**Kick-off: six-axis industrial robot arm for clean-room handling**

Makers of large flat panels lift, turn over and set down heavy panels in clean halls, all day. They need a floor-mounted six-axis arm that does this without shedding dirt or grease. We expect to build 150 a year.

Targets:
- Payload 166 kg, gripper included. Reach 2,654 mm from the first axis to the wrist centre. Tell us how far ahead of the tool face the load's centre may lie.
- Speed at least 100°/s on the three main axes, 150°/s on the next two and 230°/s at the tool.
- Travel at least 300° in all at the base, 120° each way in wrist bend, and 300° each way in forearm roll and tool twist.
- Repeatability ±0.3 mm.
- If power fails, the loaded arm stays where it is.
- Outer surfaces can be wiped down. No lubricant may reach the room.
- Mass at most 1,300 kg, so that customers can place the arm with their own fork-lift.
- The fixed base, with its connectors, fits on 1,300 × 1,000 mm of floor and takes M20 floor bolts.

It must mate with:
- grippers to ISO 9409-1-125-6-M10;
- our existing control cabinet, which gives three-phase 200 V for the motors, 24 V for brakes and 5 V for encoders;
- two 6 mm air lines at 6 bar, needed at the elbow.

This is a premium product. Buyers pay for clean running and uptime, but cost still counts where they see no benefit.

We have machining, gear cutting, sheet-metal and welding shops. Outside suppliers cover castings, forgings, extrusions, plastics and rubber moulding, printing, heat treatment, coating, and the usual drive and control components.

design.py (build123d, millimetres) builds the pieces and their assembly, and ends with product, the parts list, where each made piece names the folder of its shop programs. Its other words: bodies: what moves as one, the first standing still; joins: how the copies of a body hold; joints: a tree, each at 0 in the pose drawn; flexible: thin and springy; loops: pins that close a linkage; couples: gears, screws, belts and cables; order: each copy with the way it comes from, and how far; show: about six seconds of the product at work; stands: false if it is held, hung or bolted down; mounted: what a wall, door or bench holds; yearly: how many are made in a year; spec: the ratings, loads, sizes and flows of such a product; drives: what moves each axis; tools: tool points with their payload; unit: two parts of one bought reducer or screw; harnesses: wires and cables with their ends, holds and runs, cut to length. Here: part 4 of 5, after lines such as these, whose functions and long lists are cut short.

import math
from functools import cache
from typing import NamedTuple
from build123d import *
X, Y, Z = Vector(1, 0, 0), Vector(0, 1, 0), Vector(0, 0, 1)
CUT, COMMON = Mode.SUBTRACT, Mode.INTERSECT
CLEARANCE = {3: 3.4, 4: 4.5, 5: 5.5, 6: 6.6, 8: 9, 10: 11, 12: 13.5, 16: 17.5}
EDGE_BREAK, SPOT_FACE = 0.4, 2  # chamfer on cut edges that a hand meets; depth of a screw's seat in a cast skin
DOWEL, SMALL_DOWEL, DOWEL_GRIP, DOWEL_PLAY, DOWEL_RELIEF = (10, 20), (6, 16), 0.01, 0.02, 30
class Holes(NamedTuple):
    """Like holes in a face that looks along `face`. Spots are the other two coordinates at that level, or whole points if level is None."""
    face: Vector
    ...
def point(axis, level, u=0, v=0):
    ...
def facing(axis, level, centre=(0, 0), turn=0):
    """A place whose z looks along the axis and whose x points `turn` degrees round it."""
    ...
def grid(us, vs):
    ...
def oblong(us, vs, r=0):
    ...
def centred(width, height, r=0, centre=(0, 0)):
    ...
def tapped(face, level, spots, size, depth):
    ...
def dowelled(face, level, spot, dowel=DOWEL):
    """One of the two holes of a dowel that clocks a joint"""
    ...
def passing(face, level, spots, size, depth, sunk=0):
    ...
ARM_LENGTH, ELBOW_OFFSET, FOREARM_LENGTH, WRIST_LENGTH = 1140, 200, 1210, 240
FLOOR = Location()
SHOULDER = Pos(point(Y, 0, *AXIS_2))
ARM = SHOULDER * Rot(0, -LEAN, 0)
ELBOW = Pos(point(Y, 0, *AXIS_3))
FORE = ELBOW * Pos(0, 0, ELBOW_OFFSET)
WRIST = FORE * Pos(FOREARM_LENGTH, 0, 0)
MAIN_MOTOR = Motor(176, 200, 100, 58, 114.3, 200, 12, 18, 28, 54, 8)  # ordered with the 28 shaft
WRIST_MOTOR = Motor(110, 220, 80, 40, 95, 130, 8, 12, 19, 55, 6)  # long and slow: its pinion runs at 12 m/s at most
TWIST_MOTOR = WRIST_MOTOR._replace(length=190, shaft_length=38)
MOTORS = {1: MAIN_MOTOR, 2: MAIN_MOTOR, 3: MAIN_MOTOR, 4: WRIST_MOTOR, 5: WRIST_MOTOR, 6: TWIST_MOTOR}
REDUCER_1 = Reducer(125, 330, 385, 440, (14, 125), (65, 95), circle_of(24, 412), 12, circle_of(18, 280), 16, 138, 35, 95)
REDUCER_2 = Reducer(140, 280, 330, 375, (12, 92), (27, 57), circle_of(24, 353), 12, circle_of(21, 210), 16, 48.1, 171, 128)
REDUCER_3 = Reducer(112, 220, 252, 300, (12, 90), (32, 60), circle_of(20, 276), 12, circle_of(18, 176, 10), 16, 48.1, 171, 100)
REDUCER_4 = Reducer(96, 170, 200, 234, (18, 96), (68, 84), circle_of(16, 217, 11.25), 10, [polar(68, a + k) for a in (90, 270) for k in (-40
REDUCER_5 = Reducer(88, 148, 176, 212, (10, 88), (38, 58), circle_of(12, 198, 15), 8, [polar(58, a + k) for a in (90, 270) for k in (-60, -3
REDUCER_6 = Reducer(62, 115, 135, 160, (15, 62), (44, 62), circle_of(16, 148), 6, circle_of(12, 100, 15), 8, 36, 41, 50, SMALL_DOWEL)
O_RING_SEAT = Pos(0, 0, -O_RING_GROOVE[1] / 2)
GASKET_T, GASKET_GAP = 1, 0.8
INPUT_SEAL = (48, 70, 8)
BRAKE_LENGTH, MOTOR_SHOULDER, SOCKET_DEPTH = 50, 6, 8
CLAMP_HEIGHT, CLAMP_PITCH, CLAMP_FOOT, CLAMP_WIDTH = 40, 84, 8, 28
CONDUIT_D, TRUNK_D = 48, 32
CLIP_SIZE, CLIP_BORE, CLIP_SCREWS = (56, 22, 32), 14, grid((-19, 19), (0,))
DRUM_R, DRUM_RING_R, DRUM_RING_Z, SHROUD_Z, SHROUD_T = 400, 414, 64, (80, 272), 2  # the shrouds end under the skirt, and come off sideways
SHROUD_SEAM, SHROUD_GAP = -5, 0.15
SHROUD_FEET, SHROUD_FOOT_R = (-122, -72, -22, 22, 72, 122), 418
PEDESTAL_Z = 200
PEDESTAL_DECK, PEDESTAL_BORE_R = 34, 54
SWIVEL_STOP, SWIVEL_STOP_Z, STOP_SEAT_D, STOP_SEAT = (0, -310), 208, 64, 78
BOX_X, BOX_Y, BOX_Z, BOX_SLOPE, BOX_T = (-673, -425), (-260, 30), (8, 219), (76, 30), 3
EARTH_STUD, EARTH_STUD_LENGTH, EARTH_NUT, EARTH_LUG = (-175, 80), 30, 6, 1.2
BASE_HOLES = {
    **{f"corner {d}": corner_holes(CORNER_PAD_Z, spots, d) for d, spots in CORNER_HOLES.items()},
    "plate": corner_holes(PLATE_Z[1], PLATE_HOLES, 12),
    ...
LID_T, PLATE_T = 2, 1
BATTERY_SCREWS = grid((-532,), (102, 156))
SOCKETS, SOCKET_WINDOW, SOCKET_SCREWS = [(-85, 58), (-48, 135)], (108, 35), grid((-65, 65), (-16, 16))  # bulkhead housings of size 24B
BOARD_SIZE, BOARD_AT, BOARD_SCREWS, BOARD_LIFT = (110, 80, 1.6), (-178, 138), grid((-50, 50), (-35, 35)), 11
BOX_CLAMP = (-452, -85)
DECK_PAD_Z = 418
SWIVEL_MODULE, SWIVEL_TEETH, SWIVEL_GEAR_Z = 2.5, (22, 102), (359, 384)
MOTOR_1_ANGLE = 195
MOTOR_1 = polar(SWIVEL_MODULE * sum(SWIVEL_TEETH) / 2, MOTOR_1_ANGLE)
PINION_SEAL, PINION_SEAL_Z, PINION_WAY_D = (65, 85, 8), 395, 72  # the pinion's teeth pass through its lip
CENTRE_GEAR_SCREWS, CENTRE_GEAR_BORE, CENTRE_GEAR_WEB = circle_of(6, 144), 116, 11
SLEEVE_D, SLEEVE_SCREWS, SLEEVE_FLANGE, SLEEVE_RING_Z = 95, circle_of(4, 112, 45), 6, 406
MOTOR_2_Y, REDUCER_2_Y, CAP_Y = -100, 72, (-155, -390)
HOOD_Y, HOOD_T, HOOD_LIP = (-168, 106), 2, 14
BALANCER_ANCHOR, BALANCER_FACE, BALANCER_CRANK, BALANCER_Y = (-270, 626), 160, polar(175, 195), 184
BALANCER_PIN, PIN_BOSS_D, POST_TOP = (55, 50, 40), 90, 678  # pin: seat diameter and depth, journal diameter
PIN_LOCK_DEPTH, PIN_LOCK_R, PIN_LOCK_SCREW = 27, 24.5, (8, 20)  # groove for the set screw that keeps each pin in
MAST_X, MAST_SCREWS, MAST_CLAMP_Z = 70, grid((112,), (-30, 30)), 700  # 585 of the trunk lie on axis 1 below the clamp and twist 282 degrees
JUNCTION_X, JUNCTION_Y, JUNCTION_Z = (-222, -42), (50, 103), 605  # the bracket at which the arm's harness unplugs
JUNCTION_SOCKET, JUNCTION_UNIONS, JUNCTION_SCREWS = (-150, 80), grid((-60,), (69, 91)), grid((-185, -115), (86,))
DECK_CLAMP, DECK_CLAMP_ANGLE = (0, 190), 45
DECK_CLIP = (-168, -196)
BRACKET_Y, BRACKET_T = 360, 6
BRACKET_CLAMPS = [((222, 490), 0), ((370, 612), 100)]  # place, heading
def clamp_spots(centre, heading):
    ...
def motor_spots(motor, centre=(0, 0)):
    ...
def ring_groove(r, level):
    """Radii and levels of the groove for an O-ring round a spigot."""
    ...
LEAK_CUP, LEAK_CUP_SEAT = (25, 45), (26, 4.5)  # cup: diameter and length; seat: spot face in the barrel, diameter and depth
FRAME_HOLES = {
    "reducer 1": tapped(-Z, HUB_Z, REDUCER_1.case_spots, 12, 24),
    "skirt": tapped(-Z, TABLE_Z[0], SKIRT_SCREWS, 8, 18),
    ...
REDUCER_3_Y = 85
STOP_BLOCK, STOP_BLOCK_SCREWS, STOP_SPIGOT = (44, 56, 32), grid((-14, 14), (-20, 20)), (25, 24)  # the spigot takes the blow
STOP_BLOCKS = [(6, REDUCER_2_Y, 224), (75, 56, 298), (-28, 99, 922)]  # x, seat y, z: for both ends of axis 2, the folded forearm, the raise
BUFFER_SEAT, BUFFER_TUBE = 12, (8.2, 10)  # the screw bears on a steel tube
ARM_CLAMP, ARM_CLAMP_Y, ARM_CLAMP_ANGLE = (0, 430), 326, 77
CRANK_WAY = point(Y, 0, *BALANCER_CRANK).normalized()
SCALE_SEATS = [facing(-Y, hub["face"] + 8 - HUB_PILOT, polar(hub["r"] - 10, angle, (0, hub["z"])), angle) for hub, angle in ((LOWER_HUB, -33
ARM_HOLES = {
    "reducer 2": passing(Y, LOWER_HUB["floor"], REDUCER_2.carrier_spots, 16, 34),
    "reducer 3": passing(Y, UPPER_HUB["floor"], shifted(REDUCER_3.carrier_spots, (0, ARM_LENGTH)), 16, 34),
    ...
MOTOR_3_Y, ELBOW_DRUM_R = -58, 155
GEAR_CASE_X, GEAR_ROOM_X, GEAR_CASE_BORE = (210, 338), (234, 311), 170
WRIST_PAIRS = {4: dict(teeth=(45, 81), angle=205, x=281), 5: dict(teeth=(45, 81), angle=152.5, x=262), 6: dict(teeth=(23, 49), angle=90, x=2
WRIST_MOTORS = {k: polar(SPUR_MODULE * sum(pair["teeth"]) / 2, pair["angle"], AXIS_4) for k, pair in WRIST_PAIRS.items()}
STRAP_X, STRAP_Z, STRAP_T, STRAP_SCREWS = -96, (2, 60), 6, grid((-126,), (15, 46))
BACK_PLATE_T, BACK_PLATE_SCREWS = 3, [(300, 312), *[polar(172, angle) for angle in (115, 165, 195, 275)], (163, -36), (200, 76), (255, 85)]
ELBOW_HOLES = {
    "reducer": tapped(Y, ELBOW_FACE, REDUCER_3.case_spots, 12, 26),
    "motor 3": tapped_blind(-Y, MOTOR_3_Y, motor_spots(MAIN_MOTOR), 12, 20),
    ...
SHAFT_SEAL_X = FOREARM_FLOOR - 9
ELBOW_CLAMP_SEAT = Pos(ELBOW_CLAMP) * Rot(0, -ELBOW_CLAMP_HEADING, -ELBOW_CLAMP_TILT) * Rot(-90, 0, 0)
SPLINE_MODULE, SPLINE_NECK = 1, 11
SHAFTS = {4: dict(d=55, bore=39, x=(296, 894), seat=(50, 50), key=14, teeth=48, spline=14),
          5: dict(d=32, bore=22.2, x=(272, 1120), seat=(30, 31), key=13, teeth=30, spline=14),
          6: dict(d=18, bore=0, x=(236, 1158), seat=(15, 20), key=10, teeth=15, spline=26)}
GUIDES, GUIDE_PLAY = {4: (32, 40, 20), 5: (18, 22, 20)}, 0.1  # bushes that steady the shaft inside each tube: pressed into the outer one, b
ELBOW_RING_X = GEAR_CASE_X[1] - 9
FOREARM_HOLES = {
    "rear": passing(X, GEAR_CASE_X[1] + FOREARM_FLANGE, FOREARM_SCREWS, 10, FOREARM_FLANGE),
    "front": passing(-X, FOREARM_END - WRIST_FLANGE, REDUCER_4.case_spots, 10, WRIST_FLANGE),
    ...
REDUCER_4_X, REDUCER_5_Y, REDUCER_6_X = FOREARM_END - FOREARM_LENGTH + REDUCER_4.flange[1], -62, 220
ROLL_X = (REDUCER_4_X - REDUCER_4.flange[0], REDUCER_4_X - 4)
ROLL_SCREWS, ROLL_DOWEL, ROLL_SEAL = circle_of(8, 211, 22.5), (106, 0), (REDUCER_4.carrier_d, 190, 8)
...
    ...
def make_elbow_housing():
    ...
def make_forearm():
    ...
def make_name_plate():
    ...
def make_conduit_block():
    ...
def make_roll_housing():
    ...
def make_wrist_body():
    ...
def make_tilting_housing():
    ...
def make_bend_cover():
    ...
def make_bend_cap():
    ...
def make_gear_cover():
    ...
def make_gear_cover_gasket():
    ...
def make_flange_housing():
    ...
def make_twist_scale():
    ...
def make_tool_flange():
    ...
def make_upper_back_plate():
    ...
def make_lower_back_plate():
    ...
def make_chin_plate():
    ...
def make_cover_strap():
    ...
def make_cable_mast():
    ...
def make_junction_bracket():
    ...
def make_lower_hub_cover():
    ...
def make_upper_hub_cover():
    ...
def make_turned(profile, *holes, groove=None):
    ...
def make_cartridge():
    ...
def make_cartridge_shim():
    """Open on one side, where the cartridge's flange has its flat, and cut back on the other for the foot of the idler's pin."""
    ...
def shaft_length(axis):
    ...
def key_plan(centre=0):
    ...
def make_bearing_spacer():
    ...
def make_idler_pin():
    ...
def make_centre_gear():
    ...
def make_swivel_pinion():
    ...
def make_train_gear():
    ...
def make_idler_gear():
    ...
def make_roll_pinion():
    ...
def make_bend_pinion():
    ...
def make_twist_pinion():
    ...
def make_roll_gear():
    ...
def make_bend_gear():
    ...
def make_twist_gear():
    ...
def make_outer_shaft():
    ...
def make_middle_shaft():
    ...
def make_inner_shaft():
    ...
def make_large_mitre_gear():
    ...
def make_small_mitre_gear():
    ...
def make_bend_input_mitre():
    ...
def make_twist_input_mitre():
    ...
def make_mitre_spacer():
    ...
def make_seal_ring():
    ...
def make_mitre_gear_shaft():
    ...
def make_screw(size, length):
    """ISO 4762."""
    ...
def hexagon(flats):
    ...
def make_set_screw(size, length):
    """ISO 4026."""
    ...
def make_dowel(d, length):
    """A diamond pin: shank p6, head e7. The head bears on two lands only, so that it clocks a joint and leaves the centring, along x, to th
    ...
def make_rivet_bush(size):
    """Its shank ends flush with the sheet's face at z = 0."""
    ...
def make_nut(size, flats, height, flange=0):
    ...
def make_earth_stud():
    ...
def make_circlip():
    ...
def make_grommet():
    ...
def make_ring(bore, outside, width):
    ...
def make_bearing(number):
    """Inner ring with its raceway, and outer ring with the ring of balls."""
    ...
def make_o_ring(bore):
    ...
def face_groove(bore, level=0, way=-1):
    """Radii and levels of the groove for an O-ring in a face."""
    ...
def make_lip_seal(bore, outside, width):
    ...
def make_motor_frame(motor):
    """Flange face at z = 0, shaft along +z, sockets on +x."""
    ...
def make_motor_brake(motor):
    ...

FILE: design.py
def make_motor_encoder(motor):
    end = -motor.length - motor.encoder_length
    with BuildPart() as encoder:
        turned(Z, [(0, end), (motor.encoder_d / 2, end, 6), (motor.encoder_d / 2, -motor.length), (11, -motor.length), (11, -motor.length - 22), (0, -motor.length - 22)])
        if motor is MAIN_MOTOR:  # M12 socket
            rod(X, motor.encoder_d / 2 - 3, MAIN_SIGNAL.X, 12, (0, MAIN_SIGNAL.Z))
        else:
            rod(Z, end + WRIST_SIGNAL.Z, end, 12, (WRIST_SIGNAL.X, 0))
    return encoder.part


def make_motor_rotor(motor):
    r, core, disc = motor.shaft_d / 2, 0.29 * motor.square, BRAKE_LENGTH - motor.length
    with BuildPart() as rotor:
        turned(Z, [(0, motor.shaft_length), (r - 1, motor.shaft_length), (r, motor.shaft_length - 1), (r, MOTOR_SHOULDER), (r + 3, MOTOR_SHOULDER), (r + 3, -25), (core, -25), (core, disc + 20), (10, disc + 20),
                   (10, disc - 3), (0.3 * motor.square, disc - 3), (0.3 * motor.square, disc - 11), (10, disc - 11), (10, -motor.length - 20), (0, -motor.length - 20)])
        prism(X, 0, keyway(motor.shaft_d, motor.key)[0] - 0.3, oblong((-motor.key / 2, motor.key / 2), (MOTOR_SHOULDER + 4, motor.shaft_length - 3), motor.key / 2 - 0.1))
        drill(rotor_hole(motor))
    return rotor.part


def rotor_hole(motor):
    return tapped(Z, motor.shaft_length, [(0, 0)], motor.screw, 22)


def main_bearing(reducer):
    """Inner and outer radius and width of a reducer's main bearings, and the depths at which they stand."""
    inner, outer = reducer.carrier_d / 2 - 3, reducer.pilot_d / 2 - 4
    width = outer - inner
    return inner, outer, width, (reducer.case[0] + 4 + width, reducer.case[1] - 4)


def carrier_holes(reducer):
    if reducer is REDUCER_5:  # bolted through, from under the round cover
        return Holes(-Z, -reducer.length, reducer.carrier_spots, CLEARANCE[10], reducer.length, sunk=(17, 14))
    return tapped(Z, 0, reducer.carrier_spots, reducer.carrier_screw, 2 * reducer.carrier_screw + 2)


def carrier_dowel(reducer):
    return dowelled(Z, 0, (reducer.dowel_at, 0), reducer.dowel)


def case_holes(reducer):
    pattern = tapped if reducer in (REDUCER_4, REDUCER_5) else passing
    return pattern(-Z, -reducer.flange[1], reducer.case_spots, reducer.case_screw, reducer.flange[1] - reducer.flange[0])


def make_reducer_case(reducer):
    inner, outer, width, (first, second) = main_bearing(reducer)
    pilot, lip = reducer.pilot_d / 2 - 0.02, reducer.carrier_d / 2 + 0.5
    with BuildPart() as case:
        turned(Z, [(r, -z) for r, z in [(lip, reducer.case[0]), (pilot - 1, reducer.case[0]), (pilot, reducer.case[0] + 1), (pilot, reducer.case[1] - 1), (pilot - 1, reducer.case[1]), (lip, reducer.case[1]),
                                        (lip, second), (outer, second), (outer, second - width), (lip, second - width), (lip, first), (outer, first), (outer, first - width), (lip, first - width)]])
        turned(Z, oblong((pilot - 2, reducer.flange_d / 2 - 0.03), (-reducer.flange[1], -reducer.flange[0])))
        if REDUCERS.index(reducer) + 1 in CASE_O_RING:
            turned(Z, oblong(*ring_groove(reducer.pilot_d / 2, -reducer.flange[1] - CASE_RING_DEPTH)), mode=CUT)
        if reducer is REDUCER_4:  # its flange lies between the forearm and the roll housing
            turned(Z, oblong(*ring_groove(reducer.pilot_d / 2, CASE_RING_DEPTH - reducer.flange[0])), mode=CUT)
            drill(*CASE_4_HOLES.values())
        drill(case_holes(reducer))
    return case.part


def make_reducer_carrier(reducer):
    inner, outer, width, (first, second) = main_bearing(reducer)
    r, bore = reducer.carrier_d / 2 - 0.02, reducer.bore / 2
    with BuildPart() as carrier:
        turned(Z, [(r, -z) for r, z in [(bore, 0), (r - 1, 0), (r, 1), (r, first - width - 0.03), (inner - 0.03, first - width - 0.03), (inner - 0.03, second + 0.03), (r, second + 0.03), (r, reducer.length),
                                        (bore, reducer.length), (bore, INPUT_COLLAR[1] + 0.05), (bore + 2.5, INPUT_COLLAR[1] + 0.05), (bore + 2.5, INPUT_COLLAR[0] - 0.05), (bore, INPUT_COLLAR[0] - 0.05)]])
        if reducer is REDUCER_5:
            turned(Z, [(bore, 0), (MITRE_BORE / 2 - 0.02, 0), (MITRE_BORE / 2 - 0.02, 3), (MITRE_BORE / 2 - 1, 4), (bore, 4)])
        turned(Z, oblong(*face_groove(CARRIER_O_RING[REDUCERS.index(reducer)])), mode=CUT)
        drill(carrier_holes(reducer), carrier_dowel(reducer))
    return carrier.part


def make_main_bearing(reducer):
    inner, outer, width, _ = main_bearing(reducer)
    return make_ring(2 * inner, 2 * outer, width)


def make_reducer_input(reducer):
    """The input that comes with each reducer; its teeth and the cycloidal discs are inside the unit and not drawn."""
    r, axis = reducer.bore / 2 - 0.05, REDUCERS.index(reducer) + 1
    with BuildPart() as shaft:
        rod(Z, -INPUT_COLLAR[1], -INPUT_COLLAR[0], 2 * r + 4)
        rod(Z, -INPUT_END[axis], INPUT_SPLINE[5][0], 2 * r)
        if axis == 1:
            rod(Z, -INPUT_END[1], 18 - INPUT_END[1], 160)
            rod(Z, -INPUT_END[1] - 6, -INPUT_END[1], CENTRE_GEAR_BORE - 0.04)
            rod(Z, -200, 0, 108, mode=CUT)
        elif axis in (2, 3):
            end, bore = -INPUT_END[axis], MAIN_MOTOR.shaft_d / 2 + 0.01
            turned(Z, [(r - 2, end), (r + 0.5, end), (r + 0.5, end + 6.5)], mode=CUT)  # lead-in for the seal's lip
            turned(Z, [(0, end), (bore + 1, end), (bore, end + 1), (bore, end + 50), (0, end + 50)], mode=CUT, start=180)
            cut_keyway(end, end + 50, *keyway(MAIN_MOTOR.shaft_d, MAIN_MOTOR.key))
        elif axis == 4:
            rod(Z, -100, 0, 40, mode=CUT)
            cut_spline_bore(SHAFTS[4]["teeth"], -INPUT_END[4], 27 - INPUT_END[4])
        else:
            extrude(Pos(0, 0, INPUT_SPLINE[axis][0]) * gear_outline(SPLINE_MODULE, SHAFTS[axis]["teeth"], SPLINE_BACKLASH, 0.9), INPUT_SPLINE[axis][1] - INPUT_SPLINE[axis][0], dir=Z)
        drill(*INPUT_HOLES.get(axis, []))
    return shaft.part


def cut_eye(x):
    """Its chamfer clears the fillet of the pin."""
    r, half = BALANCER_PIN[2] / 2, BALANCER_EYE / 2
    turned(Y, [(0, -half), (r + PIN_FILLET, -half), (r, PIN_FILLET - half), (r, half), (0, half)], (x, 0), CUT)


def make_balancer_cylinder():
    """Its eye is at the origin and it lies along x."""
    eye = BALANCER_EYE_R
    with BuildPart() as cylinder:
        turned(X, [(0, 82), (48, 82, 6), (48, 356, 4), (16.05, 356), (16.05, BALANCER_BORE[0]), (0, BALANCER_BORE[0])])
        prism(Y, -BALANCER_EYE / 2, BALANCER_EYE / 2, [(-eye, -eye, eye - 1), (84, -eye), (84, eye), (-eye, eye, eye - 1)])
        turned(Y, [(0, 40), (9, 40), (9, 54), (20, 54), (20, 72, 2), (0, 72)], (335, 0))  # pressure gauge
        rod(X, *BALANCER_BORE, 76, mode=CUT)
        cut_eye(0)
    return cylinder.part


def make_balancer_rod():
    with BuildPart() as piston:
        rod(X, *BALANCER_PISTON, 75.9)
        rod(X, BALANCER_PISTON[1], BALANCER_LENGTH - 32, 32)
        rod(Y, -BALANCER_EYE / 2, BALANCER_EYE / 2, 2 * BALANCER_EYE_R, (BALANCER_LENGTH, 0))
        cut_eye(BALANCER_LENGTH)
    return piston.part


def make_clamp(bore):
    """A hinged conduit clamp on z = 0; the harness runs along x."""
    with BuildPart() as clamp:
        prism(Z, 0, CLAMP_FOOT, centred(CLAMP_WIDTH, CLAMP_PITCH + 16, 6))
        prism(X, -CLAMP_WIDTH / 2, CLAMP_WIDTH / 2, [(-bore / 2 - 7, 1), (bore / 2 + 7, 1), (bore / 2 + 7, CLAMP_HEIGHT + bore / 2 + 7, bore / 2), (-bore / 2 - 7, CLAMP_HEIGHT + bore / 2 + 7, bore / 2)])
        rod(X, -CLAMP_WIDTH, CLAMP_WIDTH, bore, (0, CLAMP_HEIGHT), CUT)
        drill(passing(Z, CLAMP_FOOT, clamp_spots((0, 0), 0), 6, CLAMP_FOOT))
    return clamp.part


def make_cable_clip():
    with BuildPart() as clip:
        prism(Z, 0, CLIP_SIZE[2], centred(*CLIP_SIZE[:2], 8))
        rod(Y, -20, 20, CLIP_BORE, (0, CLIP_SIZE[2] / 2), CUT)
        drill(passing(Z, CLIP_SIZE[2], CLIP_SCREWS, 6, CLIP_SIZE[2]))
    return clip.part


def make_socket(insert=12):
    """`insert`: the height of the contacts' face."""
    with BuildPart() as socket:
        prism(Z, 0, 4, centred(140, 43, 5))
        prism(Z, -SOCKET_DEPTH, 27, centred(SOCKET_WINDOW[0] - 1, SOCKET_WINDOW[1] - 1, 4))
        prism(Z, insert, 27, centred(SOCKET_WINDOW[0] - 9, SOCKET_WINDOW[1] - 9, 2), CUT)
        drill(passing(Z, 4, SOCKET_SCREWS, 4, 4))
    return socket.part


def make_battery():
    with BuildPart() as battery:
        prism(Z, 0, 3, centred(20, 64, 4))
        prism(Z, 0, 20, centred(56, 40, 4))
        drill(passing(Z, 3, grid((0,), (-27, 27)), 3, 3))
    return battery.part


def make_air_fitting():
    with BuildPart() as fitting:
        prism(Z, 0, 7, hexagon(17))
        rod(Z, -16, 17, 14)
        rod(Z, -16, 17, 6, mode=CUT)
    return fitting.part


def make_leak_cup():
    """Its seat is z = 0; grease enters through the stem."""
    r, end = LEAK_CUP[0] / 2, LEAK_CUP[1]
    return make_turned([(4.5, -8), (8, -8), (8, 0), (r, 0), (r, end, 3), (0, end), (0, end - 2), (r - 2, end - 2), (r - 2, 2), (4.5, 2)])


def make_grease_nipple():
    with BuildPart() as nipple:
        prism(Z, 0, 3, hexagon(9))
        turned(Z, [(0, -6), (3, -6), (3, 3), (2, 5), (3.25, 8, 1), (2, 10), (0, 10)])
    return nipple.part

def make_key():
    with BuildPart() as key:
        prism(X, TRAIN_SEAT_D / 2 - 3, TRAIN_SEAT_D / 2 + 2, centred(*TRAIN_KEY, 2.45, (0, TRAIN_KEY_Z)))
    return key.part


def make_wheel_key():
    with BuildPart() as key:
        prism(X, 0, WHEEL_KEY[2], key_plan())
    return key.part


def make_guide(axis):
    bore, outside, length = GUIDES[axis]
    return make_turned([(outside / 2 + 0.02, 0), (outside / 2 + 0.02, length), *bore_line((bore + GUIDE_PLAY) / 2, length)])


# ================================================================ where everything stands
PINION_TURN = {1: mesh_turn(0, *SWIVEL_TEETH[::-1], MOTOR_1_ANGLE), **{k: mesh_turn(0, *pair["teeth"][::-1], pair["angle"]) for k, pair in WRIST_PAIRS.items()}}
CROSS_TURN, BEND_TURN = 180 / SMALL_MITRE["teeth"], 180 / LARGE_MITRE["teeth"]
MOTOR_SEATS = {1: (FLOOR, -Z, DECK_PAD_Z, MOTOR_1, 180), 2: (SHOULDER, Y, MOTOR_2_Y, (0, 0), -90), 3: (ELBOW, Y, MOTOR_3_Y, (0, 0), 90),
               **{k: (ELBOW, X, GEAR_CASE_X[0], centre, -90 if k == 6 else 180) for k, centre in WRIST_MOTORS.items()}}
MOTOR_AT = {k: link * facing(way, level, centre, sockets) for k, (link, way, level, centre, sockets) in MOTOR_SEATS.items()}
ROTOR_AT = {k: link * facing(way, level, centre, PINION_TURN.get(k, 0)) for k, (link, way, level, centre, _) in MOTOR_SEATS.items()}
PINION_AT = {k: place * Pos(0, 0, MOTOR_SHOULDER) for k, place in ROTOR_AT.items()}
PINION_CAP_AT = PINION_AT[1] * Pos(0, 0, SWIVEL_PINION_LENGTH)
REDUCER_AT = {1: facing(-Z, PEDESTAL_Z), 2: SHOULDER * facing(Y, REDUCER_2_Y), 3: ELBOW * facing(Y, REDUCER_3_Y),
              4: WRIST * facing(X, REDUCER_4_X), 5: WRIST * facing(Y, REDUCER_5_Y), 6: WRIST * facing(X, REDUCER_6_X)}
CARRIER_AT = {**REDUCER_AT, 2: ARM * facing(Y, REDUCER_2_Y), 3: ARM * facing(Y, REDUCER_3_Y, (0, ARM_LENGTH))}
INPUT_AT = {**REDUCER_AT, 5: WRIST * facing(Y, REDUCER_5_Y, turn=BEND_TURN)}
SHAFT_AT = {k: FORE * facing(X, shaft["x"][0]) for k, shaft in SHAFTS.items()}
WHEEL_AT = {k: FORE * facing(X, pair["x"] - WHEEL_COLLARS[k][1]) for k, pair in WRIST_PAIRS.items()}
WHEEL_KEY_AT = [SHAFT_AT[k] * Pos(shaft["seat"][0] / 2 - WHEEL_KEY_SEAT, 0, shaft["key"]) for k, shaft in SHAFTS.items()]
GUIDE_AT = {k: [SHAFT_AT[k] * Pos(0, 0, share * shaft_length(k) - GUIDES[k][2]) for share in shares] for k, shares in ((4, (1,)), (5, (0.5, 1)))}
OIL_SEAL_AT = {k: FORE * facing(-X, x) for k, x in OIL_SEAL_FLOOR.items()}
SHIM_RING_AT = {"Neck": WRIST * facing(-X, -MITRE_BEARINGS[6909][1]), "Bend": INPUT_AT[5] * Pos(0, 0, INPUT_SPLINE[5][0]), "Twist": INPUT_AT[6] * facing(-Z, INPUT_SPLINE[6][1])}
TRAIN_AT = [WRIST * facing(Y, 0, (x, 0), CROSS_TURN) for x in (0, TRANSFER_X)]
CARTRIDGE_AT = [WRIST * facing(Y, 0, (x, 0)) for x in (0, TRANSFER_X)]
IDLER_AT = WRIST * facing(Y, 0, (IDLER_X, 0), mesh_turn(CROSS_TURN, TRAIN_TEETH, TRAIN_TEETH, 0))
CENTRE_GEAR_AT = Pos(0, 0, SWIVEL_GEAR_Z[0])
SHROUD_AT = [Rot(0, 0, SHROUD_SEAM), Rot(0, 0, SHROUD_SEAM + 180)]
SEAM_SEATS = [place * seat for place in SHROUD_AT for seat in seats(seam_hole(DRUM_R, 8))]
STOP_PIN_AT = facing(Z, SWIVEL_STOP_Z, SWIVEL_STOP)
PIVOT_AT = [facing(Y, BALANCER_FACE, BALANCER_ANCHOR), ARM * facing(Y, BALANCER_FACE, BALANCER_CRANK)]
BALANCER_AT = Plane(ANCHOR, CRANK - ANCHOR, (CRANK - ANCHOR).cross(Y)).location
BLOCK_AT = [ARM * facing(-Y, y, (x, z)) for x, y, z in STOP_BLOCKS]
BUFFER_AT = [BLOCK_AT[k] * facing(X * side, side * STOP_BLOCK[0] / 2, (0, STOP_BLOCK[2] / 2), 90) for k, side in ((0, 1), (0, -1), (2, -1), (1, 1))]
SOCKET_AT = [*[facing(-X, BOX_X[0], centre) for centre in SOCKETS], facing(-Z, JUNCTION_Z - BOX_T, JUNCTION_SOCKET)]
BATTERY_AT = facing(Y, BOX_Y[0], (BATTERY_SCREWS[0][0], sum(z for _, z in BATTERY_SCREWS) / 2))
CLAMP_AT = {"box": facing(Z, BOX_Z[0] + BOX_T, BOX_CLAMP), "mast": facing(-X, CLAMP_HEIGHT, (0, MAST_CLAMP_Z), 90), "deck": facing(Z, DECK_PAD_Z, DECK_CLAMP, DECK_CLAMP_ANGLE),
            "ledge": facing(-Y, BRACKET_Y, *BRACKET_CLAMPS[0]), "shoulder": facing(-Y, BRACKET_Y, *BRACKET_CLAMPS[1]),
            "arm": ARM * facing(Y, ARM_CLAMP_Y, ARM_CLAMP, ARM_CLAMP_ANGLE), "elbow": FORE * ELBOW_CLAMP_SEAT}
BEARING_AT = {6001: [FORE * facing(X, GEAR_ROOM_X[0] - 8)], 6010: [FORE * facing(X, GEAR_CASE_X[1] - 8)], 6806: [SHAFT_AT[4]], 6813: [WRIST * facing(-Y, HEAD_SIDE - HEAD_SEAL[2])],
              **{number: [WRIST * facing(X, -MITRE_BEARINGS[number][1])] for number in (6905, 6908, 6909)}, 6805: [WRIST * facing(X, -SMALL_STEM), WHEEL_AT[5]],
              6003: [place * Pos(0, 0, y) for place in CARTRIDGE_AT for y in (CARTRIDGE_Y, FORK_Y - 10)] + [IDLER_AT * Pos(0, 0, TRAIN_Y[0] + 2)]}
WASHER_AT = {12: [WRIST * facing(Y, -BEND_MITRE["hub"][-3][1])], 16: [place * Pos(0, 0, PIVOT_PIN_HOLES.level) for place in PIVOT_AT],
             8: [*[PINION_AT[k] * Pos(0, 0, pinion_seat(k)) for k in WRIST_PAIRS], WRIST * facing(-X, TRANSFER_X + TWIST_MITRE["hub"][-1][1]), IDLER_AT * Pos(0, 0, TRAIN_Y[1] - 2), *SEAM_SEATS],
             6: [place * Pos(0, 0, TRAIN_Y[1]) for place in TRAIN_AT]}
WASHERS = {6: (6.6, 22, 2), 8: (8.4, 23, 4), 12: (13, 35, 5), 16: (17.5, 56, 5)}  # M6 and M16 to ISO 7094, the others to DIN 6340
SEALING_WASHERS = {5: (5.2, 12, 2.2), 6: (6.2, 19, 2.2), 8: (8.2, 16, 2.2), 12: (12.2, 20, 2.2), 16: (16.2, 26, 2.2)}
SEALED = 1.8  # the height of a sealing washer under its screw
CAP_SEATS = [SHOULDER * seat for holes in CAP_HOLES for seat in seats(holes, -SEALED)]
RIM_SEATS = [ELBOW * wall * Pos(0, COVER_TAB_SCREW) for wall in COVER_WALLS]
BEND_CAP_SEATS = [WRIST * seat for seat in seats(BEND_CAP_HOLES)]
LEAK_CUP_AT = seats(FRAME_HOLES["leak cup"], -LEAK_CUP_SEAT[1])[0]
GEAR_COVER_AT = WRIST * Pos(0, GASKET_GAP, 0)
CASE_RING_AT = {k: REDUCER_AT[k] * Pos(0, 0, -REDUCERS[k - 1].flange[1] - CASE_RING_DEPTH) for k in CASE_O_RING}
PIN_LOCK_AT = [link * Plane(point(Y, BALANCER_FACE - PIN_LOCK_DEPTH, *centre) + out * (PIN_LOCK_R + PIN_LOCK_SCREW[1]), z_dir=out).location
               for link, centre, out in ((FLOOR, BALANCER_ANCHOR, Z), (ARM, BALANCER_CRANK, CRANK_WAY))]
EARTH_AT = facing(-X, BOX_X[1] - BOX_T, EARTH_STUD)
DRAINS = (ARM_HOLES["drains 2"], ARM_HOLES["drains 3"])


def on(link, *patterns, grip=0):
    return [link * seat for holes in patterns for seat in seats(holes, grip)]


def end_screw(size, k):
    return [WASHER_AT[size][k] * Pos(0, 0, WASHERS[size][2])]


def motor_screws(axis):
    motor = MOTORS[axis]
    return on(MOTOR_AT[axis], passing(-Z, -motor.flange, motor_spots(motor), motor.screw, motor.flange))


def clamp_screws(name):
    return on(CLAMP_AT[name], passing(Z, CLAMP_FOOT, clamp_spots((0, 0), 0), 6, CLAMP_FOOT))


# Screws are of class 12.9. On the reducers they are tightened to 15.6 (M6), 37 (M8), 73 (M10), 128 (M12) and 318 N m (M16):
# the carriers of roll and bend then hold 3300 N m by friction, before their dowels bear.
# A head that bears on cast aluminium, as on the forearm and the bend cover, is tightened to 25 (M8) or 50 N m (M10).
SCREWS = {  # what they hold: body, size, length, places
    "carrier 1": ("base", 16, 60, on(FLOOR, passing(-Z, PEDESTAL_Z - PEDESTAL_DECK, REDUCER_1.carrier_spots, 16, PEDESTAL_DECK))),
    "shrouds": ("base", 6, 12, on(FLOOR, BASE_HOLES["shroud"], grip=SHROUD_T)),
    "seams": ("base", 8, 16, end_screw(8, 5) + end_screw(8, 6)),
    "box": ("base", 8, 16, on(FLOOR, TRAY_HOLES["base"])),
    "sockets": ("base", 4, 8, on(FLOOR, TRAY_HOLES["sockets"], grip=4)),
    "board": ("base", 3, 16, on(FLOOR, TRAY_HOLES["board"], grip=BOARD_LIFT + BOARD_SIZE[2])),
    "box lid": ("base", 5, 10, on(FLOOR, ROOF_HOLES, grip=LID_T)),
    "air panel": ("base", 5, 10, on(Pos(0, BOX_Y[0], 0), BOX_SIDE_HOLES, grip=BOX_T)[:4]),
    "battery cover": ("base", 5, 10, on(Pos(0, BOX_Y[0], 0), BOX_SIDE_HOLES, grip=BOX_T)[4:]),
    "battery": ("base", 3, 6, on(FLOOR, BATTERY_HOLES, grip=3)),
    "box clamp": ("base", 6, 16, clamp_screws("box")),
    "tunnel side": ("base", 8, 10, on(FLOOR, BASE_HOLES["tunnel side"])),
    "drain 1": ("base", 16, 25, on(FLOOR, BASE_HOLES["drain"], grip=SEALED)),
    "case 1": ("turret", 12, 50, on(FLOOR, FRAME_HOLES["reducer 1"], grip=30)),
    "skirt": ("turret", 8, 25, on(FLOOR, SKIRT_HOLES, grip=-SPOT_FACE)),
    "sleeve": ("turret", 6, 16, on(FLOOR, SLEEVE_HOLES)),
    "motor 1": ("turret", 12, 35, motor_screws(1)),
    "motor 2": ("turret", 12, 35, motor_screws(2)),
    "case 2": ("turret", 12, 50, on(FLOOR, FRAME_HOLES["reducer 2"], grip=30)),
    "mast": ("turret", 8, 16, on(FLOOR, FRAME_HOLES["mast"], grip=STRAP_T)),
    "bracket": ("turret", 8, 16, on(FLOOR, FRAME_HOLES["bracket"], grip=BRACKET_T)),
    "mast clamp": ("turret", 6, 16, clamp_screws("mast")),
    "junction": ("turret", 8, 16, on(FLOOR, JUNCTION_HOLES["foot"])),
    "junction socket": ("turret", 4, 8, on(FLOOR, JUNCTION_HOLES["socket"], grip=4)),
    "guard": ("turret", 8, 10, on(FLOOR, FRAME_HOLES["guard"])),
    "hood boss": ("turret", 12, 20, on(FLOOR, FRAME_HOLES["hood boss"])),
    "deck clamp": ("turret", 6, 16, clamp_screws("deck")),
    "clip": ("turret", 6, 40, on(FLOOR, FRAME_HOLES["clip"], grip=CLIP_SIZE[2])),
    "bracket clamps": ("turret", 6, 16, clamp_screws("ledge") + clamp_screws("shoulder")),
    "hood tongue": ("turret", 12, 20, on(FLOOR, FRAME_HOLES["hood tongue"], grip=HOOD_T)),
    "hood foot": ("turret", 8, 16, on(FLOOR, FRAME_HOLES["hood foot"], grip=HOOD_T)),
    "hood far side": ("turret", 8, 60, on(FLOOR, FRAME_HOLES["hood far side"])),
    "side lids": ("turret", 6, 12, on(FLOOR, FRAME_HOLES["side lid"], grip=LID_T)),
    "rating plate": ("turret", 3, 6, on(FLOOR, FRAME_HOLES["rating plate"], grip=PLATE_T)),
    "cap": ("turret", 5, 16, [seat * Pos(0, 0, SEALED) for seat in CAP_SEATS]),
    "anchor pin": ("turret", 16, 25, end_screw(16, 0)),
    "centre gear": ("centre gear", 8, 25, on(CENTRE_GEAR_AT, CENTRE_GEAR.holes[0])),
    "pinion 1": ("rotor 1", 12, 25, [PINION_CAP_AT * Pos(0, 0, PINION_CAP[2] + SEALED)]),
    "carrier 2": ("lower arm", 16, 60, on(ARM, ARM_HOLES["reducer 2"])),
    "carrier 3": ("lower arm", 16, 60, on(ARM, ARM_HOLES["reducer 3"])),
    "hub covers": ("lower arm", 5, 10, on(ARM, ARM_HOLES["lower cover"], ARM_HOLES["upper cover"], grip=LID_T)),
    "stop blocks": ("lower arm", 6, 40, [seat for place in BLOCK_AT for seat in on(place, STOP_BLOCK_HOLES[0], grip=-7)]),
    "drains": ("lower arm", 8, 10, on(ARM, *DRAINS, grip=SEALED)),
    "buffers": ("lower arm", 8, 25, [place * Pos(0, 0, BUFFER_SEAT) for place in BUFFER_AT]),
    "arm clamp": ("lower arm", 6, 16, clamp_screws("arm")),
    "scales": ("lower arm", 4, 8, on(ARM, ARM_HOLES["scales"], grip=PLATE_T)),
    "crank pin": ("lower arm", 16, 25, end_screw(16, 1)),
    "case 3": ("forearm", 12, 50, on(ELBOW, ELBOW_HOLES["reducer"], grip=28)),
    "motor 3": ("forearm", 12, 35, motor_screws(3)),
    **{f"motor {k}": ("forearm", 8, 25, motor_screws(k)) for k in WRIST_PAIRS},
    **{f"pinion {k}": (f"rotor {k}", 8, 16, end_screw(8, k - 4)) for k in WRIST_PAIRS},
    "back plate": ("forearm", 5, 10, on(ELBOW, ELBOW_HOLES["back plate"], grip=BACK_PLATE_T)),
    "oil plugs": ("forearm", 8, 10, on(ELBOW, ELBOW_HOLES["oil drain"], ELBOW_HOLES["oil filler"], grip=SEALED)),
    "strap": ("forearm", 8, 20, on(ELBOW, ELBOW_HOLES["strap"], grip=STRAP_T)),
    "elbow cover": ("forearm", 6, 12, on(ELBOW, COVER_HOLES, grip=SEALED)),
    "cover rim": ("forearm", 5, 12, [seat * Pos(0, 0, SEALED) for seat in RIM_SEATS]),
    "forearm": ("forearm", 10, 35, on(FORE, FOREARM_HOLES["rear"])),
    "wrist": ("forearm", 10, 50, on(FORE, FOREARM_HOLES["front"])),
    "name plate": ("forearm", 4, 8, on(FORE, *[FOREARM_HOLES[f"name plate {k}"] for k in range(4)], grip=PLATE_T)),
    "conduit block": ("forearm", 8, 40, on(FORE, CONDUIT_BLOCK_HOLES["forearm"], grip=-26)),
    "elbow clamp": ("forearm", 6, 16, clamp_screws("elbow")),
    "case 4": ("forearm", 5, 16, on(REDUCER_AT[4], CASE_4_HOLES["housing"], grip=-8)),
    "carrier 4": ("wrist", 10, 45, on(WRIST, WRIST_BODY_HOLES["reducer 4"])),
    "carrier 5": ("wrist", 10, 90, on(REDUCER_AT[5], carrier_holes(REDUCER_5), grip=-14)),
    "bend mitre": ("bend input", 12, 20, end_screw(12, 0)),
    "bend cover": ("hand", 8, 25, on(WRIST, BEND_COVER_HOLES["rim"], grip=-4)),
    "bend cap": ("hand", 5, 12, on(WRIST, BEND_CAP_HOLES, grip=SEALED)),
    "case 5": ("hand", 8, 40, on(WRIST, BEND_COVER_HOLES["reducer"], grip=-34)),
    "cartridges": ("hand", 6, 16, [seat for place in CARTRIDGE_AT for seat in on(place, CARTRIDGE_HOLES)]),
    "idler pin": ("hand", 8, 45, end_screw(8, 4)),  # 25 N m
    "gear cover": ("hand", 6, 40, on(GEAR_COVER_AT, GEAR_COVER_HOLES, grip=-7)),
    "flange housing": ("hand", 8, 25, on(WRIST, NOSE_HOLES["fork"])),
    "case 6": ("hand", 6, 30, on(WRIST, NOSE_HOLES["reducer"], grip=18)),
    "cross gear": ("cross shaft", 6, 12, end_screw(6, 0)),
    "transfer gear": ("transfer shaft", 6, 12, end_screw(6, 1)),
    "twist mitre": ("twist input", 8, 16, end_screw(8, 3)),
    "tool flange": ("flange", 8, 25, on(WRIST, TOOL_FLANGE_HOLES["reducer"], grip=-9)),
}
DOWELS = {  # the copy that each is pressed into: body, place, a place on the pilot's axis
    DOWEL: {"Base-1": ("base", *on(FLOOR, BASE_HOLES["dowel"]), FLOOR), "Elbow housing-1": ("forearm", *on(ELBOW, ELBOW_HOLES["dowel"]), WRIST), "Reducer 4 case-1": ("forearm", *on(REDUCER_AT[4], CASE_4_HOLES["forearm dowel"]), WRIST),
            **{f"Reducer {k} carrier-1": (body, *on(CARRIER_AT[k], carrier_dowel(REDUCERS[k - 1])), CARRIER_AT[k]) for k, body in ((2, "lower arm"), (3, "lower arm"), (4, "wrist"), (5, "wrist"))}},
    SMALL_DOWEL: {"Tilting housing-1": ("hand", *on(WRIST, FORK_HOLES["dowel"]), WRIST), "Reducer 6 carrier-1": ("flange", *on(CARRIER_AT[6], carrier_dowel(REDUCER_6)), CARRIER_AT[6]),
                  "Roll housing-1": ("forearm", *on(WRIST, ROLL_HOLES["dowel"]), WRIST)},
}
AIR_AT = seats(AIR_HOLES) + on(ELBOW, AIR_OUTLETS) + seats(JUNCTION_HOLES["air"])
GREASE_AT = {"turret": on(FLOOR, FRAME_HOLES["grease 1"], FRAME_HOLES["grease 2"]),
             "forearm": on(ELBOW, ELBOW_HOLES["grease 3"]) + on(FORE, FOREARM_HOLES["grease in"]),
             "hand": on(WRIST, FORK_HOLES["grease"]) + on(GEAR_COVER_AT, GEAR_COVER_GREASE), "wrist": on(WRIST, WRIST_BODY_HOLES["grease"])}
BUSH_AT = {4: seats(TRAY_HOLES["sockets"]) + seats(JUNCTION_HOLES["socket"]), 5: seats(ROOF_HOLES) + on(Pos(0, BOX_Y[0], 0), BOX_SIDE_HOLES) + on(ELBOW, *COVER_TAB_HOLES), 6: seats(TRAY_HOLES["clamp"]), 8: seats(HOOD_FAR_HOLES)}


def screws(size, length):
    return [place * make_screw(size, length) for _, *kind, places in SCREWS.values() if kind == [size, length] for place in places]


def at(places, piece):
    return [place * piece for place in places]


def dowels(size):
    """Each is turned so that its reliefs face the pilot."""
    places = []
    for _, place, pilot in DOWELS[size].values():
        toward = (place.inverse() * pilot).position
        places.append(place * Pos(0, 0, -size[1] / 2) * Rot(0, 0, math.degrees(math.atan2(toward.Y, toward.X))))
    return at(places, make_dowel(*size))


def main_bearings(axis):
    reducer = REDUCERS[axis - 1]
    return at([REDUCER_AT[axis] * Pos(0, 0, -depth) for depth in main_bearing(reducer)[3]], make_main_bearing(reducer))


if __name__ == "__main__":
    rings = {number: make_bearing(number) for number in BEARINGS}
    main_motors, wrist_motors = [MOTOR_AT[k] for k in (1, 2, 3)], [MOTOR_AT[k] for k in (4, 5)]
    assembly = Compound(children=[
        FLOOR * make_base(),  # Base-1
        SHROUD_AT[0] * make_far_shroud(),  # Far shroud-1
        SHROUD_AT[1] * make_near_shroud(),  # Near shroud-1
        *at(SHROUD_AT, make_seam_strap()),  # Seam strap
        *at([Rot(0, 0, angle) for angle in SHROUD_FEET], make_shroud_foot()),  # Shroud foot
        STOP_PIN_AT * make_stop_pin(),  # Stop pin-1
        STOP_PIN_AT * make_buffer_sleeve(),  # Buffer sleeve-1
        FLOOR * make_box_tray(),  # Box tray-1
        FLOOR * make_box_roof(),  # Box roof-1
        Pos(0, BOX_Y[0], 0) * make_box_near_side(),  # Box near side-1
        Pos(0, BOX_Y[1] - BOX_T, 0) * make_box_far_side(),  # Box far side-1
        FLOOR * make_box_lid(),  # Box lid-1
        FLOOR * make_air_panel(),  # Air panel-1
        FLOOR * make_battery_cover(),  # Battery cover-1
        facing(X, BOX_X[0] + BOX_T + BOARD_LIFT, BOARD_AT) * make_encoder_board(),  # Encoder board-1
        FLOOR * make_turning_frame(),  # Turning frame-1
        FLOOR * make_skirt_ring(),  # Skirt ring-1
        CENTRE_GEAR_AT * make_centre_gear(),  # Centre gear-1
        PINION_AT[1] * make_swivel_pinion(),  # Swivel pinion-1
        PINION_AT[1] * make_seal_ring(),  # Seal ring-1
        FLOOR * make_cable_sleeve(),  # Cable sleeve-1
        FLOOR * make_cable_mast(),  # Cable mast-1
        FLOOR * make_junction_bracket(),  # Junction bracket-1
        FLOOR * make_conduit_bracket(),  # Conduit bracket-1
        FLOOR * make_hood_back(),  # Hood back-1
        FLOOR * make_hood_near_side(),  # Hood near side-1
        FLOOR * make_hood_far_side(),  # Hood far side-1
        FLOOR * make_side_lid(),  # Side lid-1
        FLOOR * make_corner_lid(),  # Corner lid-1
        FLOOR * make_rating_plate(),  # Rating plate-1
        SHOULDER * make_shoulder_cap(),  # Shoulder cap-1
        *at(PIVOT_AT, make_balancer_pin()),  # Balancer pin
        ARM * make_lower_arm(),  # Lower arm-1
        ARM * make_lower_hub_cover(),  # Lower hub cover-1
        ARM * make_upper_hub_cover(),  # Upper hub cover-1
        *at([ARM * seat for seat in SCALE_SEATS], make_scale_plate()),  # Scale plate
        *at(BLOCK_AT, make_stop_block()),  # Stop block
        *at(BUFFER_AT[:3], make_buffer()),  # Buffer
        BUFFER_AT[3] * make_large_buffer(),  # Large buffer-1
        ELBOW * make_elbow_housing(),  # Elbow housing-1
        ELBOW * make_elbow_cover(),  # Elbow cover-1
        ELBOW * make_upper_back_plate(),  # Upper back plate-1
        ELBOW * make_lower_back_plate(),  # Lower back plate-1
        ELBOW * make_chin_plate(),  # Chin plate-1
        ELBOW * make_cover_strap(),  # Cover strap-1
        PINION_AT[4] * make_roll_pinion(),  # Roll pinion-1
        PINION_AT[5] * make_bend_pinion(),  # Bend pinion-1
        PINION_AT[6] * make_twist_pinion(),  # Twist pinion-1
        WHEEL_AT[4] * make_roll_gear(),  # Roll gear-1
        WHEEL_AT[5] * make_bend_gear(),  # Bend gear-1
        WHEEL_AT[6] * make_twist_gear(),  # Twist gear-1
        SHAFT_AT[4] * make_outer_shaft(),  # Outer shaft-1
        SHAFT_AT[5] * make_middle_shaft(),  # Middle shaft-1
        SHAFT_AT[6] * make_inner_shaft(),  # Inner shaft-1
        FORE * make_forearm(),  # Forearm-1
        FORE * make_name_plate(),  # Name plate-1
        FORE * make_conduit_block(),  # Conduit block-1
        WRIST * make_roll_housing(),  # Roll housing-1
        WRIST * make_wrist_body(),  # Wrist body-1
        WRIST * facing(-X, 0) * make_large_mitre_gear(),  # Large mitre gear-1
        WRIST * facing(-X, 0) * make_small_mitre_gear(),  # Small mitre gear-1
        WRIST * facing(-X, 0) * make_mitre_spacer(),  # Mitre spacer-1
        WRIST * facing(-Y, 0, turn=BEND_TURN) * make_bend_input_mitre(),  # Bend input mitre-1
        WRIST * facing(X, TRANSFER_X) * make_twist_input_mitre(),  # Twist input mitre-1
        *at(TRAIN_AT, make_mitre_gear_shaft()),  # Mitre gear shaft
        *at(CARTRIDGE_AT, make_cartridge()),  # Cartridge

        *at(CARTRIDGE_AT, make_cartridge_shim()),  # Cartridge shim
        *at(TRAIN_AT, make_bearing_spacer()),  # Bearing spacer
        *at([place * Pos(0, 0, FORK_Y) for place in TRAIN_AT], make_train_gear()),  # Train gear
        IDLER_AT * Pos(0, 0, TRAIN_Y[0]) * make_idler_gear(),  # Idler gear-1
        IDLER_AT * make_idler_pin(),  # Idler pin-1
        WRIST * make_tilting_housing(),  # Tilting housing-1
        WRIST * make_bend_cover(),  # Bend cover-1
        WRIST * make_bend_cap(),  # Bend cap-1
        GEAR_COVER_AT * make_gear_cover(),  # Gear cover-1
        WRIST * Pos(0, (GASKET_GAP - GASKET_T) / 2, 0) * make_gear_cover_gasket(),  # Gear cover gasket-1
        WRIST * make_flange_housing(),  # Flange housing-1
        WRIST * make_twist_scale(),  # Twist scale-1
        WRIST * make_tool_flange(),  # Tool flange-1
        *at(main_motors, make_motor_frame(MAIN_MOTOR)),  # Main motor stator
        *at(main_motors, make_motor_brake(MAIN_MOTOR)),  # Main motor brake
        *at(main_motors, make_motor_encoder(MAIN_MOTOR)),  # Main motor encoder
        *at([ROTOR_AT[k] for k in (1, 2, 3)], make_motor_rotor(MAIN_MOTOR)),  # Main motor rotor
        *at(wrist_motors, make_motor_frame(WRIST_MOTOR)),  # Wrist motor stator
        *at(wrist_motors, make_motor_brake(WRIST_MOTOR)),  # Wrist motor brake
        *at(wrist_motors, make_motor_encoder(WRIST_MOTOR)),  # Wrist motor encoder
        *at([ROTOR_AT[k] for k in (4, 5)], make_motor_rotor(WRIST_MOTOR)),  # Wrist motor rotor
        MOTOR_AT[6] * make_motor_frame(TWIST_MOTOR),  # Twist motor stator-1
        MOTOR_AT[6] * make_motor_brake(TWIST_MOTOR),  # Twist motor brake-1
        MOTOR_AT[6] * make_motor_encoder(TWIST_MOTOR),  # Twist motor encoder-1
        ROTOR_AT[6] * make_motor_rotor(TWIST_MOTOR),  # Twist motor rotor-1
        REDUCER_AT[1] * make_reducer_case(REDUCER_1),  # Reducer 1 case-1
        CARRIER_AT[1] * make_reducer_carrier(REDUCER_1),  # Reducer 1 carrier-1
        INPUT_AT[1] * make_reducer_input(REDUCER_1),  # Reducer 1 input-1
        *main_bearings(1),  # Reducer 1 main bearing
        REDUCER_AT[2] * make_reducer_case(REDUCER_2),  # Reducer 2 case-1
        CARRIER_AT[2] * make_reducer_carrier(REDUCER_2),  # Reducer 2 carrier-1
        INPUT_AT[2] * make_reducer_input(REDUCER_2),  # Reducer 2 input-1
        *main_bearings(2),  # Reducer 2 main bearing
        REDUCER_AT[3] * make_reducer_case(REDUCER_3),  # Reducer 3 case-1
        CARRIER_AT[3] * make_reducer_carrier(REDUCER_3),  # Reducer 3 carrier-1
        INPUT_AT[3] * make_reducer_input(REDUCER_3),  # Reducer 3 input-1
        *main_bearings(3),  # Reducer 3 main bearing
        REDUCER_AT[4] * make_reducer_case(REDUCER_4),  # Reducer 4 case-1
        CARRIER_AT[4] * make_reducer_carrier(REDUCER_4),  # Reducer 4 carrier-1
        INPUT_AT[4] * make_reducer_input(REDUCER_4),  # Reducer 4 input-1
        *main_bearings(4),  # Reducer 4 main bearing
        REDUCER_AT[5] * make_reducer_case(REDUCER_5),  # Reducer 5 case-1
        CARRIER_AT[5] * make_reducer_carrier(REDUCER_5),  # Reducer 5 carrier-1
        INPUT_AT[5] * make_reducer_input(REDUCER_5),  # Reducer 5 input-1
        *main_bearings(5),  # Reducer 5 main bearing
        REDUCER_AT[6] * make_reducer_case(REDUCER_6),  # Reducer 6 case-1
        CARRIER_AT[6] * make_reducer_carrier(REDUCER_6),  # Reducer 6 carrier-1
        INPUT_AT[6] * make_reducer_input(REDUCER_6),  # Reducer 6 input-1
        *main_bearings(6),  # Reducer 6 main bearing
        BALANCER_AT * make_balancer_cylinder(),  # Balancer cylinder-1
        BALANCER_AT * make_balancer_rod(),  # Balancer rod-1
        *at(BEARING_AT[6001], rings[6001][0]),  # Bearing 6001 inner
        *at(BEARING_AT[6001], rings[6001][1]),  # Bearing 6001 outer
        *at(BEARING_AT[6003], rings[6003][0]),  # Bearing 6003 inner
        *at(BEARING_AT[6003], rings[6003][1]),  # Bearing 6003 outer
        *at(BEARING_AT[6010], rings[6010][0]),  # Bearing 6010 inner
        *at(BEARING_AT[6010], rings[6010][1]),  # Bearing 6010 outer
        *at(BEARING_AT[6813], rings[6813][0]),  # Bearing 6813 inner
        *at(BEARING_AT[6813], rings[6813][1]),  # Bearing 6813 outer
        *at(BEARING_AT[6805], rings[6805][0]),  # Bearing 6805 inner
        *at(BEARING_AT[6805], rings[6805][1]),  # Bearing 6805 outer
        *at(BEARING_AT[6806], rings[6806][0]),  # Bearing 6806 inner
        *at(BEARING_AT[6806], rings[6806][1]),  # Bearing 6806 outer
        *at(BEARING_AT[6905], rings[6905][0]),  # Bearing 6905 inner
        *at(BEARING_AT[6905], rings[6905][1]),  # Bearing 6905 outer
        *at(BEARING_AT[6908], rings[6908][0]),  # Bearing 6908 inner
        *at(BEARING_AT[6908], rings[6908][1]),  # Bearing 6908 outer
        *at(BEARING_AT[6909], rings[6909][0]),  # Bearing 6909 inner
        *at(BEARING_AT[6909], rings[6909][1]),  # Bearing 6909 outer
        Pos(0, 0, PEDESTAL_Z - SLEEVE_SEAL[2]) * make_lip_seal(*SLEEVE_SEAL),  # Sleeve seal-1
        facing(-Z, PINION_SEAL_Z + PINION_SEAL[2], MOTOR_1) * make_lip_seal(*PINION_SEAL),  # Pinion seal-1
        *at([MOTOR_AT[k] * Pos(0, 0, 14) for k in (2, 3)], make_lip_seal(*INPUT_SEAL)),  # Input seal
        OIL_SEAL_AT[4] * make_lip_seal(*OIL_SEALS[4]),  # Outer oil seal-1
        OIL_SEAL_AT[5] * make_lip_seal(*OIL_SEALS[5]),  # Middle oil seal-1
        OIL_SEAL_AT[6] * make_lip_seal(*OIL_SEALS[6]),  # Inner oil seal-1
        WRIST * facing(-Y, HEAD_SIDE) * make_lip_seal(*HEAD_SEAL),  # Head seal-1
        WRIST * facing(-X, ROLL_X[1] - 1) * make_lip_seal(*ROLL_SEAL),  # Roll seal-1
        FORE * facing(X, SHAFT_SEAL_X) * make_lip_seal(50, 72, 8),  # Shaft seal-1
        WRIST * facing(-X, NOSE_END - 1) * make_lip_seal(REDUCER_6.carrier_d, 2 * REDUCER_6.case_seat, 8),  # Flange seal-1
        WRIST * facing(-X, HEAD_FRONT) * make_turned([(0, 0), (45, 0), (45, 10), (43, 10), (43, 2), (0, 2)]),  # End cap-1
        CARRIER_AT[1] * O_RING_SEAT * make_o_ring(CARRIER_O_RING[0]),  # Large O-ring-1
        *at([place * O_RING_SEAT for place in (*main_motors, CARRIER_AT[2], CARRIER_AT[3])], make_o_ring(CARRIER_O_RING[1])),  # Main O-ring
        *at([place * O_RING_SEAT for place in (*wrist_motors, MOTOR_AT[6], CARRIER_AT[4])], make_o_ring(CARRIER_O_RING[3])),  # Wrist O-ring
        CARRIER_AT[6] * O_RING_SEAT * make_o_ring(CARRIER_O_RING[5]),  # Flange O-ring-1
        CARRIER_AT[5] * O_RING_SEAT * make_o_ring(CARRIER_O_RING[4]),  # Bend O-ring-1
        CASE_RING_AT[1] * make_o_ring(CASE_O_RING[1]),  # Case 1 O-ring-1
        CASE_RING_AT[2] * make_o_ring(CASE_O_RING[2]),  # Case 2 O-ring-1
        CASE_RING_AT[3] * make_o_ring(CASE_O_RING[3]),  # Case 3 O-ring-1
        *at([CASE_RING_AT[5], WRIST * facing(-X, FORK_FRONT) * O_RING_SEAT], make_o_ring(CASE_O_RING[5])),  # Hand O-ring
        Pos(0, 0, SLEEVE_RING_Z) * make_o_ring(O_RINGS["Sleeve"]),  # Sleeve O-ring-1
        FORE * facing(X, ELBOW_RING_X) * make_o_ring(O_RINGS["Elbow"]),  # Elbow O-ring-1
        *at([CASE_RING_AT[4], WRIST * facing(X, ROLL_X[0] + CASE_RING_DEPTH)], make_o_ring(O_RINGS["Forearm"])),  # Forearm O-ring
        *at([place * Pos(0, 0, CARTRIDGE_RING_Y) for place in CARTRIDGE_AT], make_o_ring(O_RINGS["Cartridge"])),  # Cartridge O-ring
        *at(GUIDE_AT[4], make_guide(4)),  # Middle shaft guide
        *at(GUIDE_AT[5], make_guide(5)),  # Inner shaft guide
        SHIM_RING_AT["Neck"] * make_ring(*SHIM_RINGS["Neck"]),  # Neck shim-1
        SHIM_RING_AT["Bend"] * make_ring(*SHIM_RINGS["Bend"]),  # Bend shim-1
        SHIM_RING_AT["Twist"] * make_ring(*SHIM_RINGS["Twist"]),  # Twist shim-1
        *dowels(DOWEL),  # Dowel 10x20
        *dowels(SMALL_DOWEL),  # Dowel 6x16
        BEARING_AT[6010][0] * make_circlip(),  # Circlip-1
        ELBOW * make_grommet(),  # Grommet-1
        *at(list(CLAMP_AT.values())[:2], make_clamp(TRUNK_D)),  # Harness clamp
        *at(list(CLAMP_AT.values())[2:], make_clamp(CONDUIT_D)),  # Conduit clamp
        facing(Z, DECK_PAD_Z, DECK_CLIP) * make_cable_clip(),  # Cable clip-1
        SOCKET_AT[0] * make_socket(),  # Power socket-1
        SOCKET_AT[1] * make_socket(),  # Signal socket-1
        SOCKET_AT[2] * make_socket(26),  # Junction socket-1
        BATTERY_AT * make_battery(),  # Encoder battery-1
        *at(seats(TRAY_HOLES["board"]), make_ring(3.2, 6, BOARD_LIFT)),  # Board spacer
        *at(AIR_AT, make_air_fitting()),  # Air fitting
        *at([place * facing(-Z, -BOX_T) for place in AIR_AT], make_nut(14, 17, 4)),  # Bulkhead nut
        EARTH_AT * Pos(0, 0, 18) * make_earth_stud(),  # Earth stud-1
        *at([EARTH_AT, EARTH_AT * Pos(0, 0, EARTH_NUT + EARTH_LUG)], make_nut(6, 10, EARTH_NUT, 14)),  # Earth lock nut
        *at(BUSH_AT[4], make_rivet_bush(4)),  # Rivet bush M4
        *at(BUSH_AT[5], make_rivet_bush(5)),  # Rivet bush M5
        *at(BUSH_AT[6], make_rivet_bush(6)),  # Rivet bush M6
        *at(BUSH_AT[8], make_rivet_bush(8)),  # Rivet bush M8
        *at(BUFFER_AT, make_ring(*BUFFER_TUBE, BUFFER_SEAT)),  # Buffer tube
        *at([place for places in GREASE_AT.values() for place in places], make_grease_nipple()),  # Grease nipple
        LEAK_CUP_AT * make_leak_cup(),  # Leak cup-1
        *at(TRAIN_AT, make_key()),  # Key
        *at(WHEEL_KEY_AT, make_wheel_key()),  # Wheel key
        *at(on(WRIST, BEND_COVER_HOLES["drain"], grip=-3), make_set_screw(5, 8)),  # Set screw M5 thread lock
        *at(PIN_LOCK_AT, make_set_screw(*PIN_LOCK_SCREW)),  # Set screw M8 thread lock
        *at(on(FORE, FOREARM_HOLES["grease out"]), make_set_screw(8, 8)),  # Grease plug thread lock
        *at(WASHER_AT[6], make_ring(*WASHERS[6])),  # Washer M6
        *at(WASHER_AT[8], make_ring(*WASHERS[8])),  # Washer M8
        *at(WASHER_AT[12], make_ring(*WASHERS[12])),  # Washer M12
        *at(WASHER_AT[16], make_ring(*WASHERS[16])),  # Washer M16
        PINION_CAP_AT * make_ring(*PINION_CAP),  # Pinion washer-1
        *at(CAP_SEATS + RIM_SEATS + BEND_CAP_SEATS, make_ring(*SEALING_WASHERS[5])),  # Sealing washer M5
        *at(on(ELBOW, COVER_HOLES), make_ring(*SEALING_WASHERS[6])),  # Sealing washer M6
        *at(on(ARM, *DRAINS) + on(ELBOW, ELBOW_HOLES["oil drain"], ELBOW_HOLES["oil filler"]), make_ring(*SEALING_WASHERS[8])),  # Sealing washer M8
        PINION_CAP_AT * Pos(0, 0, PINION_CAP[2]) * make_ring(*SEALING_WASHERS[12]),  # Sealing washer M12-1
        *at(seats(BASE_HOLES["drain"]), make_ring(*SEALING_WASHERS[16])),  # Sealing washer M16
        *screws(3, 6),  # Screw M3x6 nylon patch
        *screws(3, 16),  # Screw M3x16 thread lock
        *screws(4, 8),  # Screw M4x8 thread lock
        *screws(5, 10),  # Screw M5x10 thread lock
        *screws(5, 12),  # Screw M5x12 nylon patch
        *screws(5, 16),  # Screw M5x16 nylon patch
        *screws(6, 12),  # Screw M6x12 nylon patch
        *screws(6, 16),  # Screw M6x16 thread lock
        *screws(6, 30),  # Screw M6x30 thread lock
        *screws(6, 40),  # Screw M6x40 thread lock
        *screws(8, 10),  # Screw M8x10 thread lock
        *screws(8, 16),  # Screw M8x16 thread lock
        *screws(8, 20),  # Screw M8x20 thread lock
        *screws(8, 25),  # Screw M8x25 thread lock
        *screws(8, 40),  # Screw M8x40 thread lock
        *screws(8, 45),  # Screw M8x45 thread lock
        *screws(8, 60),  # Screw M8x60 thread lock
        *screws(10, 35),  # Screw M10x35 thread lock
        *screws(10, 45),  # Screw M10x45 thread lock
        *screws(10, 50),  # Screw M10x50 thread lock
        *screws(10, 90),  # Screw M10x90 thread lock
        *screws(12, 20),  # Screw M12x20 thread lock
        *screws(12, 25),  # Screw M12x25 thread lock
        *screws(12, 35),  # Screw M12x35 thread lock
        *screws(12, 50),  # Screw M12x50 thread lock
        *screws(16, 25),  # Screw M16x25 thread lock
        *screws(16, 60),  # Screw M16x60 thread lock
    ])


# ================================================================ product
def copies(piece, *numbers):
    return [f"{piece}-{k}" for k in numbers]


def first(*pieces):
    return [f"{piece}-1" for piece in pieces]


def screw_name(size, length):
    """Liquid thread lock cracks ABS, so the sizes that touch it have a patch."""
    return f"Screw M{size}x{length} " + ("nylon patch" if (size, length) in ((3, 6), (5, 12), (5, 16), (6, 12)) else "thread lock")


def screw_names(role):
    _, size, length, places = SCREWS[role]
    before = sum(len(entry[3]) for entry in list(SCREWS.values())[:list(SCREWS).index(role)] if entry[1:3] == (size, length))
    return copies(screw_name(size, length), *range(before + 1, before + len(places) + 1))


def xyz(vector):
    return [round(c, 4) + 0 for c in vector]


def spot(link, *local):
    return xyz((link * Pos(*local)).position)


def way(link, direction=Z):
    return (link * Pos(direction)).position - link.position


def put(names, direction=None, travel=0):
    names = [names] if isinstance(names, str) else names
    if isinstance(direction, list):
        return {"put": names, "path": [xyz(move) for move in direction]}
    return {"put": names, "from": xyz(direction), "travel": travel} if travel else {"put": names}


def tighten(*roles, via=()):
    """One step for the screws of each role that go in the same way; `via` is the rest of their way, from their place outward."""
    steps = {}
    for role in roles:
        for name, place in zip(screw_names(role), SCREWS[role][3]):
            moves = [way(place) * (SCREWS[role][2] + 2), *(via(place) if callable(via) else via)]
            steps.setdefault((role, *map(str, map(xyz, moves))), put([], moves))["put"].append(name)
    return list(steps.values())


def off_the_forearm(place):
    return [way(place) * 25, (place.position - FORE.position).project_to_plane(Plane.YZ)]


def from_under_the_arm(place):
    local = place.position - ELBOW.position
    return [X * math.copysign(300, local.X - 100)] if local.Z < 0 else [Z * 22, Y * 200]


def from_under_the_skirt(place):
    return [place.position.project_to_plane(Plane.XY) * 0.3]


def group(name, steps, direction, travel=0):
    return [{"group": name, "steps": steps}, put("@" + name, direction, travel)]


def motor(axis, *parts):
    kind, k = ("Main", axis) if axis < 4 else ("Wrist", axis - 3) if axis < 6 else ("Twist", 1)
    return [f"{kind} motor {part}-{k}" for part in parts or ("stator", "brake", "encoder")]


def case(axis):
    return [f"Reducer {axis} case-1", *copies(f"Reducer {axis} main bearing", 1, 2)]
